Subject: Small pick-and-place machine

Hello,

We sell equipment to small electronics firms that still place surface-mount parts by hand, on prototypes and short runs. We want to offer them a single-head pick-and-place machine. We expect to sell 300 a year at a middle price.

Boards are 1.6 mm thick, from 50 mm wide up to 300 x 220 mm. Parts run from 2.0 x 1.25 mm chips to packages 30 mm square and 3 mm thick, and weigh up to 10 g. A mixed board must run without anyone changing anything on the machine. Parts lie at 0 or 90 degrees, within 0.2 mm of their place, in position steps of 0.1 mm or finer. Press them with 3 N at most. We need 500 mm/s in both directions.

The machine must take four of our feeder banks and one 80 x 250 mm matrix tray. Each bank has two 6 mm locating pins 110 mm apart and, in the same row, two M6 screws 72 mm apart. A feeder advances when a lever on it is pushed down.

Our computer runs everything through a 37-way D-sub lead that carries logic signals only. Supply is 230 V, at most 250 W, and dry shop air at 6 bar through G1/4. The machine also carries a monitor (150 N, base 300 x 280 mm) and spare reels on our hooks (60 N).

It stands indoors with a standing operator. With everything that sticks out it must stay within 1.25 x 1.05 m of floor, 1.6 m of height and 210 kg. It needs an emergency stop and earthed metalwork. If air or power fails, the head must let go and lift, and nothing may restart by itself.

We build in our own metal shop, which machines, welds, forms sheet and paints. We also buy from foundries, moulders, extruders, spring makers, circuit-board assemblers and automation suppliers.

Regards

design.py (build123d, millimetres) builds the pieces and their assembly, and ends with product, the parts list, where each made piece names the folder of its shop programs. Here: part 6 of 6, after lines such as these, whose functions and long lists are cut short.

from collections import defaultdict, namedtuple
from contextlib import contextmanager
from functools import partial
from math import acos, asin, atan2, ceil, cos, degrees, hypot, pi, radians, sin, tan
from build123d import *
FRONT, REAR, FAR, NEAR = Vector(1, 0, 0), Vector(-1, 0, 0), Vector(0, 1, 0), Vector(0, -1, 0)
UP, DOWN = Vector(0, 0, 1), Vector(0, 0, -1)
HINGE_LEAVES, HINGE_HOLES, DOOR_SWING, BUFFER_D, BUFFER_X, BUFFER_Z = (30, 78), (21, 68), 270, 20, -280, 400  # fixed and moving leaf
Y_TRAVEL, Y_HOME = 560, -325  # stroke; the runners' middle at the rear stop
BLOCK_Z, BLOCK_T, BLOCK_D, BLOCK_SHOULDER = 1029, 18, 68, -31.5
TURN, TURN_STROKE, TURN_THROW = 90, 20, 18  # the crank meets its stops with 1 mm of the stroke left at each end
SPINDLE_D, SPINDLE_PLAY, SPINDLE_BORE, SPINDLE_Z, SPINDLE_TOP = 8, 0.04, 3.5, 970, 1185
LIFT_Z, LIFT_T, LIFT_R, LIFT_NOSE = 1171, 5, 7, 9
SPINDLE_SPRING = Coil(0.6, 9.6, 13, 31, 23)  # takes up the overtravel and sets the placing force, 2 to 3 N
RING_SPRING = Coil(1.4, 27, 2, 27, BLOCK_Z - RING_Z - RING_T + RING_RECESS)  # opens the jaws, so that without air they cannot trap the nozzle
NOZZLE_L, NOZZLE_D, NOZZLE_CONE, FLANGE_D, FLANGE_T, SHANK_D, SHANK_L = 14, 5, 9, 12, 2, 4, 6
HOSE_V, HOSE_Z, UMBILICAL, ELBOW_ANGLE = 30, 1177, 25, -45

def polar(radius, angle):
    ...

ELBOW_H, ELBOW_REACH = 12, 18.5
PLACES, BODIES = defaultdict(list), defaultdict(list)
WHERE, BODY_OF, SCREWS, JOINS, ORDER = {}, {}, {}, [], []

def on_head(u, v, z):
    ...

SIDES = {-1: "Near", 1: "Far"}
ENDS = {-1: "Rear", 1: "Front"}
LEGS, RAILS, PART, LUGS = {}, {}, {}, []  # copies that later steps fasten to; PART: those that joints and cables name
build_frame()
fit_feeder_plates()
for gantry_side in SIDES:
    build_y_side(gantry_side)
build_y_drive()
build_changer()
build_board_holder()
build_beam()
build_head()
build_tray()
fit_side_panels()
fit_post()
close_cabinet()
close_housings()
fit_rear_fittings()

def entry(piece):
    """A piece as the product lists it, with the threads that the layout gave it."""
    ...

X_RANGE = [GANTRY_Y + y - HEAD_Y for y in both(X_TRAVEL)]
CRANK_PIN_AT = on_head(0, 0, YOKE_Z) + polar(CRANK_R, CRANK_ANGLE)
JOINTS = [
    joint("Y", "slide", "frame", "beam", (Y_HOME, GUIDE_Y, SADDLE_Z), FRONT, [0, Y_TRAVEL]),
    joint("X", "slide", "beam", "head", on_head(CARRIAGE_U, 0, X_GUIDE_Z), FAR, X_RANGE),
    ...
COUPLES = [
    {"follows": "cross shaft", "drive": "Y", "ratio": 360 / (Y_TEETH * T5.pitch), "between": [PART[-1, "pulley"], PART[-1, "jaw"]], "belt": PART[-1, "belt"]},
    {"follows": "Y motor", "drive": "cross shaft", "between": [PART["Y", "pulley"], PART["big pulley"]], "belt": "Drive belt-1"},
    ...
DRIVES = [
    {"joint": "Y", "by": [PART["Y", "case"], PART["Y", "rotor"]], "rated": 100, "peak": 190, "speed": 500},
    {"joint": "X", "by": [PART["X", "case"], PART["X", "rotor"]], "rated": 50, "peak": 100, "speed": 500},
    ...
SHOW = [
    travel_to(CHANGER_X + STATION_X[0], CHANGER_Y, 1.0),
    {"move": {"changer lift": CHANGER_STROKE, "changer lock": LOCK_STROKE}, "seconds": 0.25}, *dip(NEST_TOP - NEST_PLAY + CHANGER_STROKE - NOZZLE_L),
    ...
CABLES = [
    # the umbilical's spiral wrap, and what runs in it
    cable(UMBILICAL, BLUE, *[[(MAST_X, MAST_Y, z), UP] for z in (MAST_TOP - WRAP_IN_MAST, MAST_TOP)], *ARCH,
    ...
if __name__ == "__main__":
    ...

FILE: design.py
    product = {
        "name": "Single-head pick-and-place machine",
        "yearly": 300,
        "pieces": {piece: entry(piece) for piece in PLACES},
        "bodies": BODIES,
        "joins": JOINS,
        "joints": JOINTS,
        "stops": [{"joint": "Y", "at": at, "between": [copy, PART[-1, end, "bumper"]]}
                  for end, at, copy in zip(ENDS, (0, Y_TRAVEL), (PART[-1, "saddle"], PART["idler plate"]))]
        + [{"joint": "X", "at": at, "between": [PART["carriage"], PART[side, "X bumper"]]} for side, at in zip(SIDES, X_RANGE)]
        + [{"joint": "turn", "at": at, "between": ["Crank-1", PART["turn stop", s]]} for s, at in ((1, 0), (-1, TURN))]
        + [{"joint": "door", "at": at, "between": ["Door-1", stop]} for at, stop in ((0, "Door keeper-1"), (DOOR_SWING, "Door buffer-1"))],
        "loops": [{"type": "slot", "between": ["yoke", "sleeve"], "at": CRANK_PIN_AT, "axis": UP, "along": FAR}],
        "couples": COUPLES,
        "followers": [{"joint": "spindle", "between": ["Collar-2", "Lift plate-1"], "toward": -1}]
        + [{"joint": f"jaw {k}", "between": [PART[f"jaw {k}"], "Thrust washer-1"], "toward": 1} for k in range(1, 5)],
        "springs": [{"copy": "Spindle spring-1", "from": ["spindle", on_head(0, 0, LIFT_Z - SPINDLE_SPRING.fitted)], "to": ["lift", on_head(0, 0, LIFT_Z)]},
                    {"copy": "Ring spring-1", "from": ["jaw ring", on_head(0, 0, BLOCK_Z - RING_SPRING.fitted)], "to": ["head", on_head(0, 0, BLOCK_Z)]}]
        + [{"copy": f"Jaw spring-{k}", "from": [f"jaw {k}", PART[f"jaw {k}", "pin"]], "to": [f"jaw {k + 2}", PART[f"jaw {k + 2}", "pin"]]} for k in (1, 2)],
        "drives": DRIVES,
        # 10 g is the head's rating, with a large nozzle; the fine one that is fitted is for parts up to 0.3 g
        "tools": [{"on": PART["nozzle", 0], "at": on_head(0, 0, SPINDLE_Z - NOZZLE_L), "payload_kg": 0.01}],
        "carries": [{"on": ["Shelf-1"], "newtons": 150}, {"on": ["Reel bar-1"], "newtons": 60}],  # a monitor; twenty reels
        "cables": CABLES,
        "order": ORDER,
        "show": SHOW,
        "spec": {"grams": 170000, "volts": 230, "watts": 250,
                 "flows": [{"of": "air", "bar": 0.8, "in": on_head(0, 0, SPINDLE_Z - NOZZLE_L + 1), "bore": 0.5,  # a vacuum from nozzle to elbow
                            "out": on_head(0, 0, SPINDLE_TOP + ELBOW_H) + polar(ELBOW_REACH - 2, ELBOW_ANGLE)}]},
    }
